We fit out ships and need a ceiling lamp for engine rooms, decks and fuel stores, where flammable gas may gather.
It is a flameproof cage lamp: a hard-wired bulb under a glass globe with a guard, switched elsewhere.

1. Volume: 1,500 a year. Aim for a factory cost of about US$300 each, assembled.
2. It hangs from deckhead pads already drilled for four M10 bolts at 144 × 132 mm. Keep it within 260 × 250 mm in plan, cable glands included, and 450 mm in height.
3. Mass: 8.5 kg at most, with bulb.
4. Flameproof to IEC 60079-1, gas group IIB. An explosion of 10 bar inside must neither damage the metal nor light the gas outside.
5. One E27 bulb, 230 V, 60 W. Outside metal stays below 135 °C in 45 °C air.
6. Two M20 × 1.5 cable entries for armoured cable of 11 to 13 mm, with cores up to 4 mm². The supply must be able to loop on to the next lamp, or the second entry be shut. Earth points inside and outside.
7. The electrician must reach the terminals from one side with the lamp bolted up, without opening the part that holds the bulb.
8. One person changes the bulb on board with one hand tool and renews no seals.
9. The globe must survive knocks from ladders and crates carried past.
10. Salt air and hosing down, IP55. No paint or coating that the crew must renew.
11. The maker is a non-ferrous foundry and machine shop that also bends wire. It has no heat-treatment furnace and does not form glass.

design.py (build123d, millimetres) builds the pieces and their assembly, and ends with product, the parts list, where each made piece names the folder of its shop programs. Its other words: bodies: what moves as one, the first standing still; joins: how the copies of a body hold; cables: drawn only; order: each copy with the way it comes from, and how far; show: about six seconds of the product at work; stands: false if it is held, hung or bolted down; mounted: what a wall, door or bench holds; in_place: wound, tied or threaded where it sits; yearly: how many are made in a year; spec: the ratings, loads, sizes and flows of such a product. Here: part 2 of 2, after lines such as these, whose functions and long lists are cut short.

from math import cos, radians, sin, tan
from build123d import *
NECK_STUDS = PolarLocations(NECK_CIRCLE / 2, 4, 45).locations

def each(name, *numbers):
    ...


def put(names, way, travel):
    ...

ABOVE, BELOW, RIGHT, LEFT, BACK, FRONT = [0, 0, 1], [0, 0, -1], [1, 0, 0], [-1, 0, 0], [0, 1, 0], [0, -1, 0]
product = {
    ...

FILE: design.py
    "order": [
        {"group": "guard", "steps": [{"put": ["Inner bow-1"]}, put(["Outer bow-1"], BELOW, 170), put(["Upper hoop-1"], BELOW, 140), put(["Lower hoop-1"], BELOW, 70)]},
        {"group": "globe unit", "steps": [
            {"put": ["Globe ring-1"]}, put(["Globe gasket-1"], ABOVE, 25), put(["Globe-1"], ABOVE, 170), {"put": ["Globe cement-1"], "in_place": "poured"},
            put(["Retainer-1"], ABOVE, 15), put(each("Retainer screw"), ABOVE, 30), put(each("Guard stud"), BELOW, 15), put(["@guard"], BELOW, 145),
            put(each("Guard washer"), BELOW, 10), put(each("Spring washer M4", 9, 10, 11, 12), BELOW, 10), put(each("Guard nut"), BELOW, 10), put(["Main O-ring-1"], ABOVE, 10)]},
        {"group": "holder", "steps": [
            {"put": ["Holder bridge-1"]}, put(["Lamp holder-1", "Holder shell-1", "Holder contact-1"], BELOW, 15),
            put(each("Holder screw", 1, 2), BELOW, 60), put(each("Spring washer M4", 7, 8), ABOVE, 10), put(each("Holder nut", 1, 2), ABOVE, 10)]},
        {"group": "housing", "steps": [
            {"put": ["Lamp housing-1"]}, put(["Barrier bushing-1"], ABOVE, 30), put(["@holder"], BELOW, 30),
            put(each("Spring washer M4", 5, 6), BELOW, 30), put(each("Bridge screw", 1, 2), BELOW, 30), put(["Neck O-ring-1"], ABOVE, 20)]},
        {"group": "cover", "steps": [{"put": ["Terminal cover-1"]}, put(["Cover O-ring-1"], FRONT, 20)]},
        {"put": ["Junction box-1"]},
        put(["Terminal block-1", *each("Terminal clamp", 1, 2)], BACK, 30),
        put(each("Washer M4", 1, 2), BACK, 30), put(each("Spring washer M4", 3, 4), BACK, 30), put(each("Block screw", 1, 2), BACK, 35),
        *[step for n, way in ((1, BACK), (2, RIGHT)) for step in (put([f"Earth cradle-{n}", f"Earth saddle-{n}"], way, 30), put([f"Spring washer M4-{n}"], way, 30), put([f"Earth screw-{n}"], way, 35))],
        put(each("Neck stud"), BELOW, 15), put(["@housing"], BELOW, 25),
        *[{"put": [f"{name}-{n}"], "path": [[0, 0, -drop], list(stud.position * 0.5)]} for n, stud in enumerate(NECK_STUDS, 1) for name, drop in (("Spring washer M6", 9.2), ("Neck nut", 7.6))],
        put(["Bulb cap-1", "Bulb glass-1", "Bulb stem-1", "Bulb filament-1"], BELOW, 30),
        put(["@globe unit"], BELOW, 125), put(each("Spring washer M8"), ABOVE, 15), put(each("Main screw"), ABOVE, 45),
        put(["Entry washer-1"], RIGHT, 10), put(["Gland body-1", "Gland sleeve-1", "Gland nut-1", *each("Gland seal", 1, 3)], RIGHT, 20),
        put(["Entry washer-2"], LEFT, 10), put(["Gland body-2", "Gland sleeve-2", *each("Gland seal", 2, 4)], LEFT, 20), put(["Blanking cap-1"], LEFT, 20),
        put(["@cover"], BACK, 25), put(each("Spring washer M6", 5, 6, 7, 8), BACK, 10), put(each("Cover screw"), BACK, 25),
    ],
    "show": [{"light": False, "seconds": 1}, {"light": True, "seconds": 5}],
    "stands": False,
    "mounted": ["Junction box-1"],
    "spec": {"volts": 230, "watts": 60, "ip": 55, "size": [229, 229, 381], "grams": 7000,
             "mates": [["Junction box-1", "M20x1.5"]],
             "loads": [{"in": "Lamp housing-1", "bar": 10}, {"in": "Junction box-1", "bar": 10}, {"in": "Globe-1", "bar": 10}]},
}
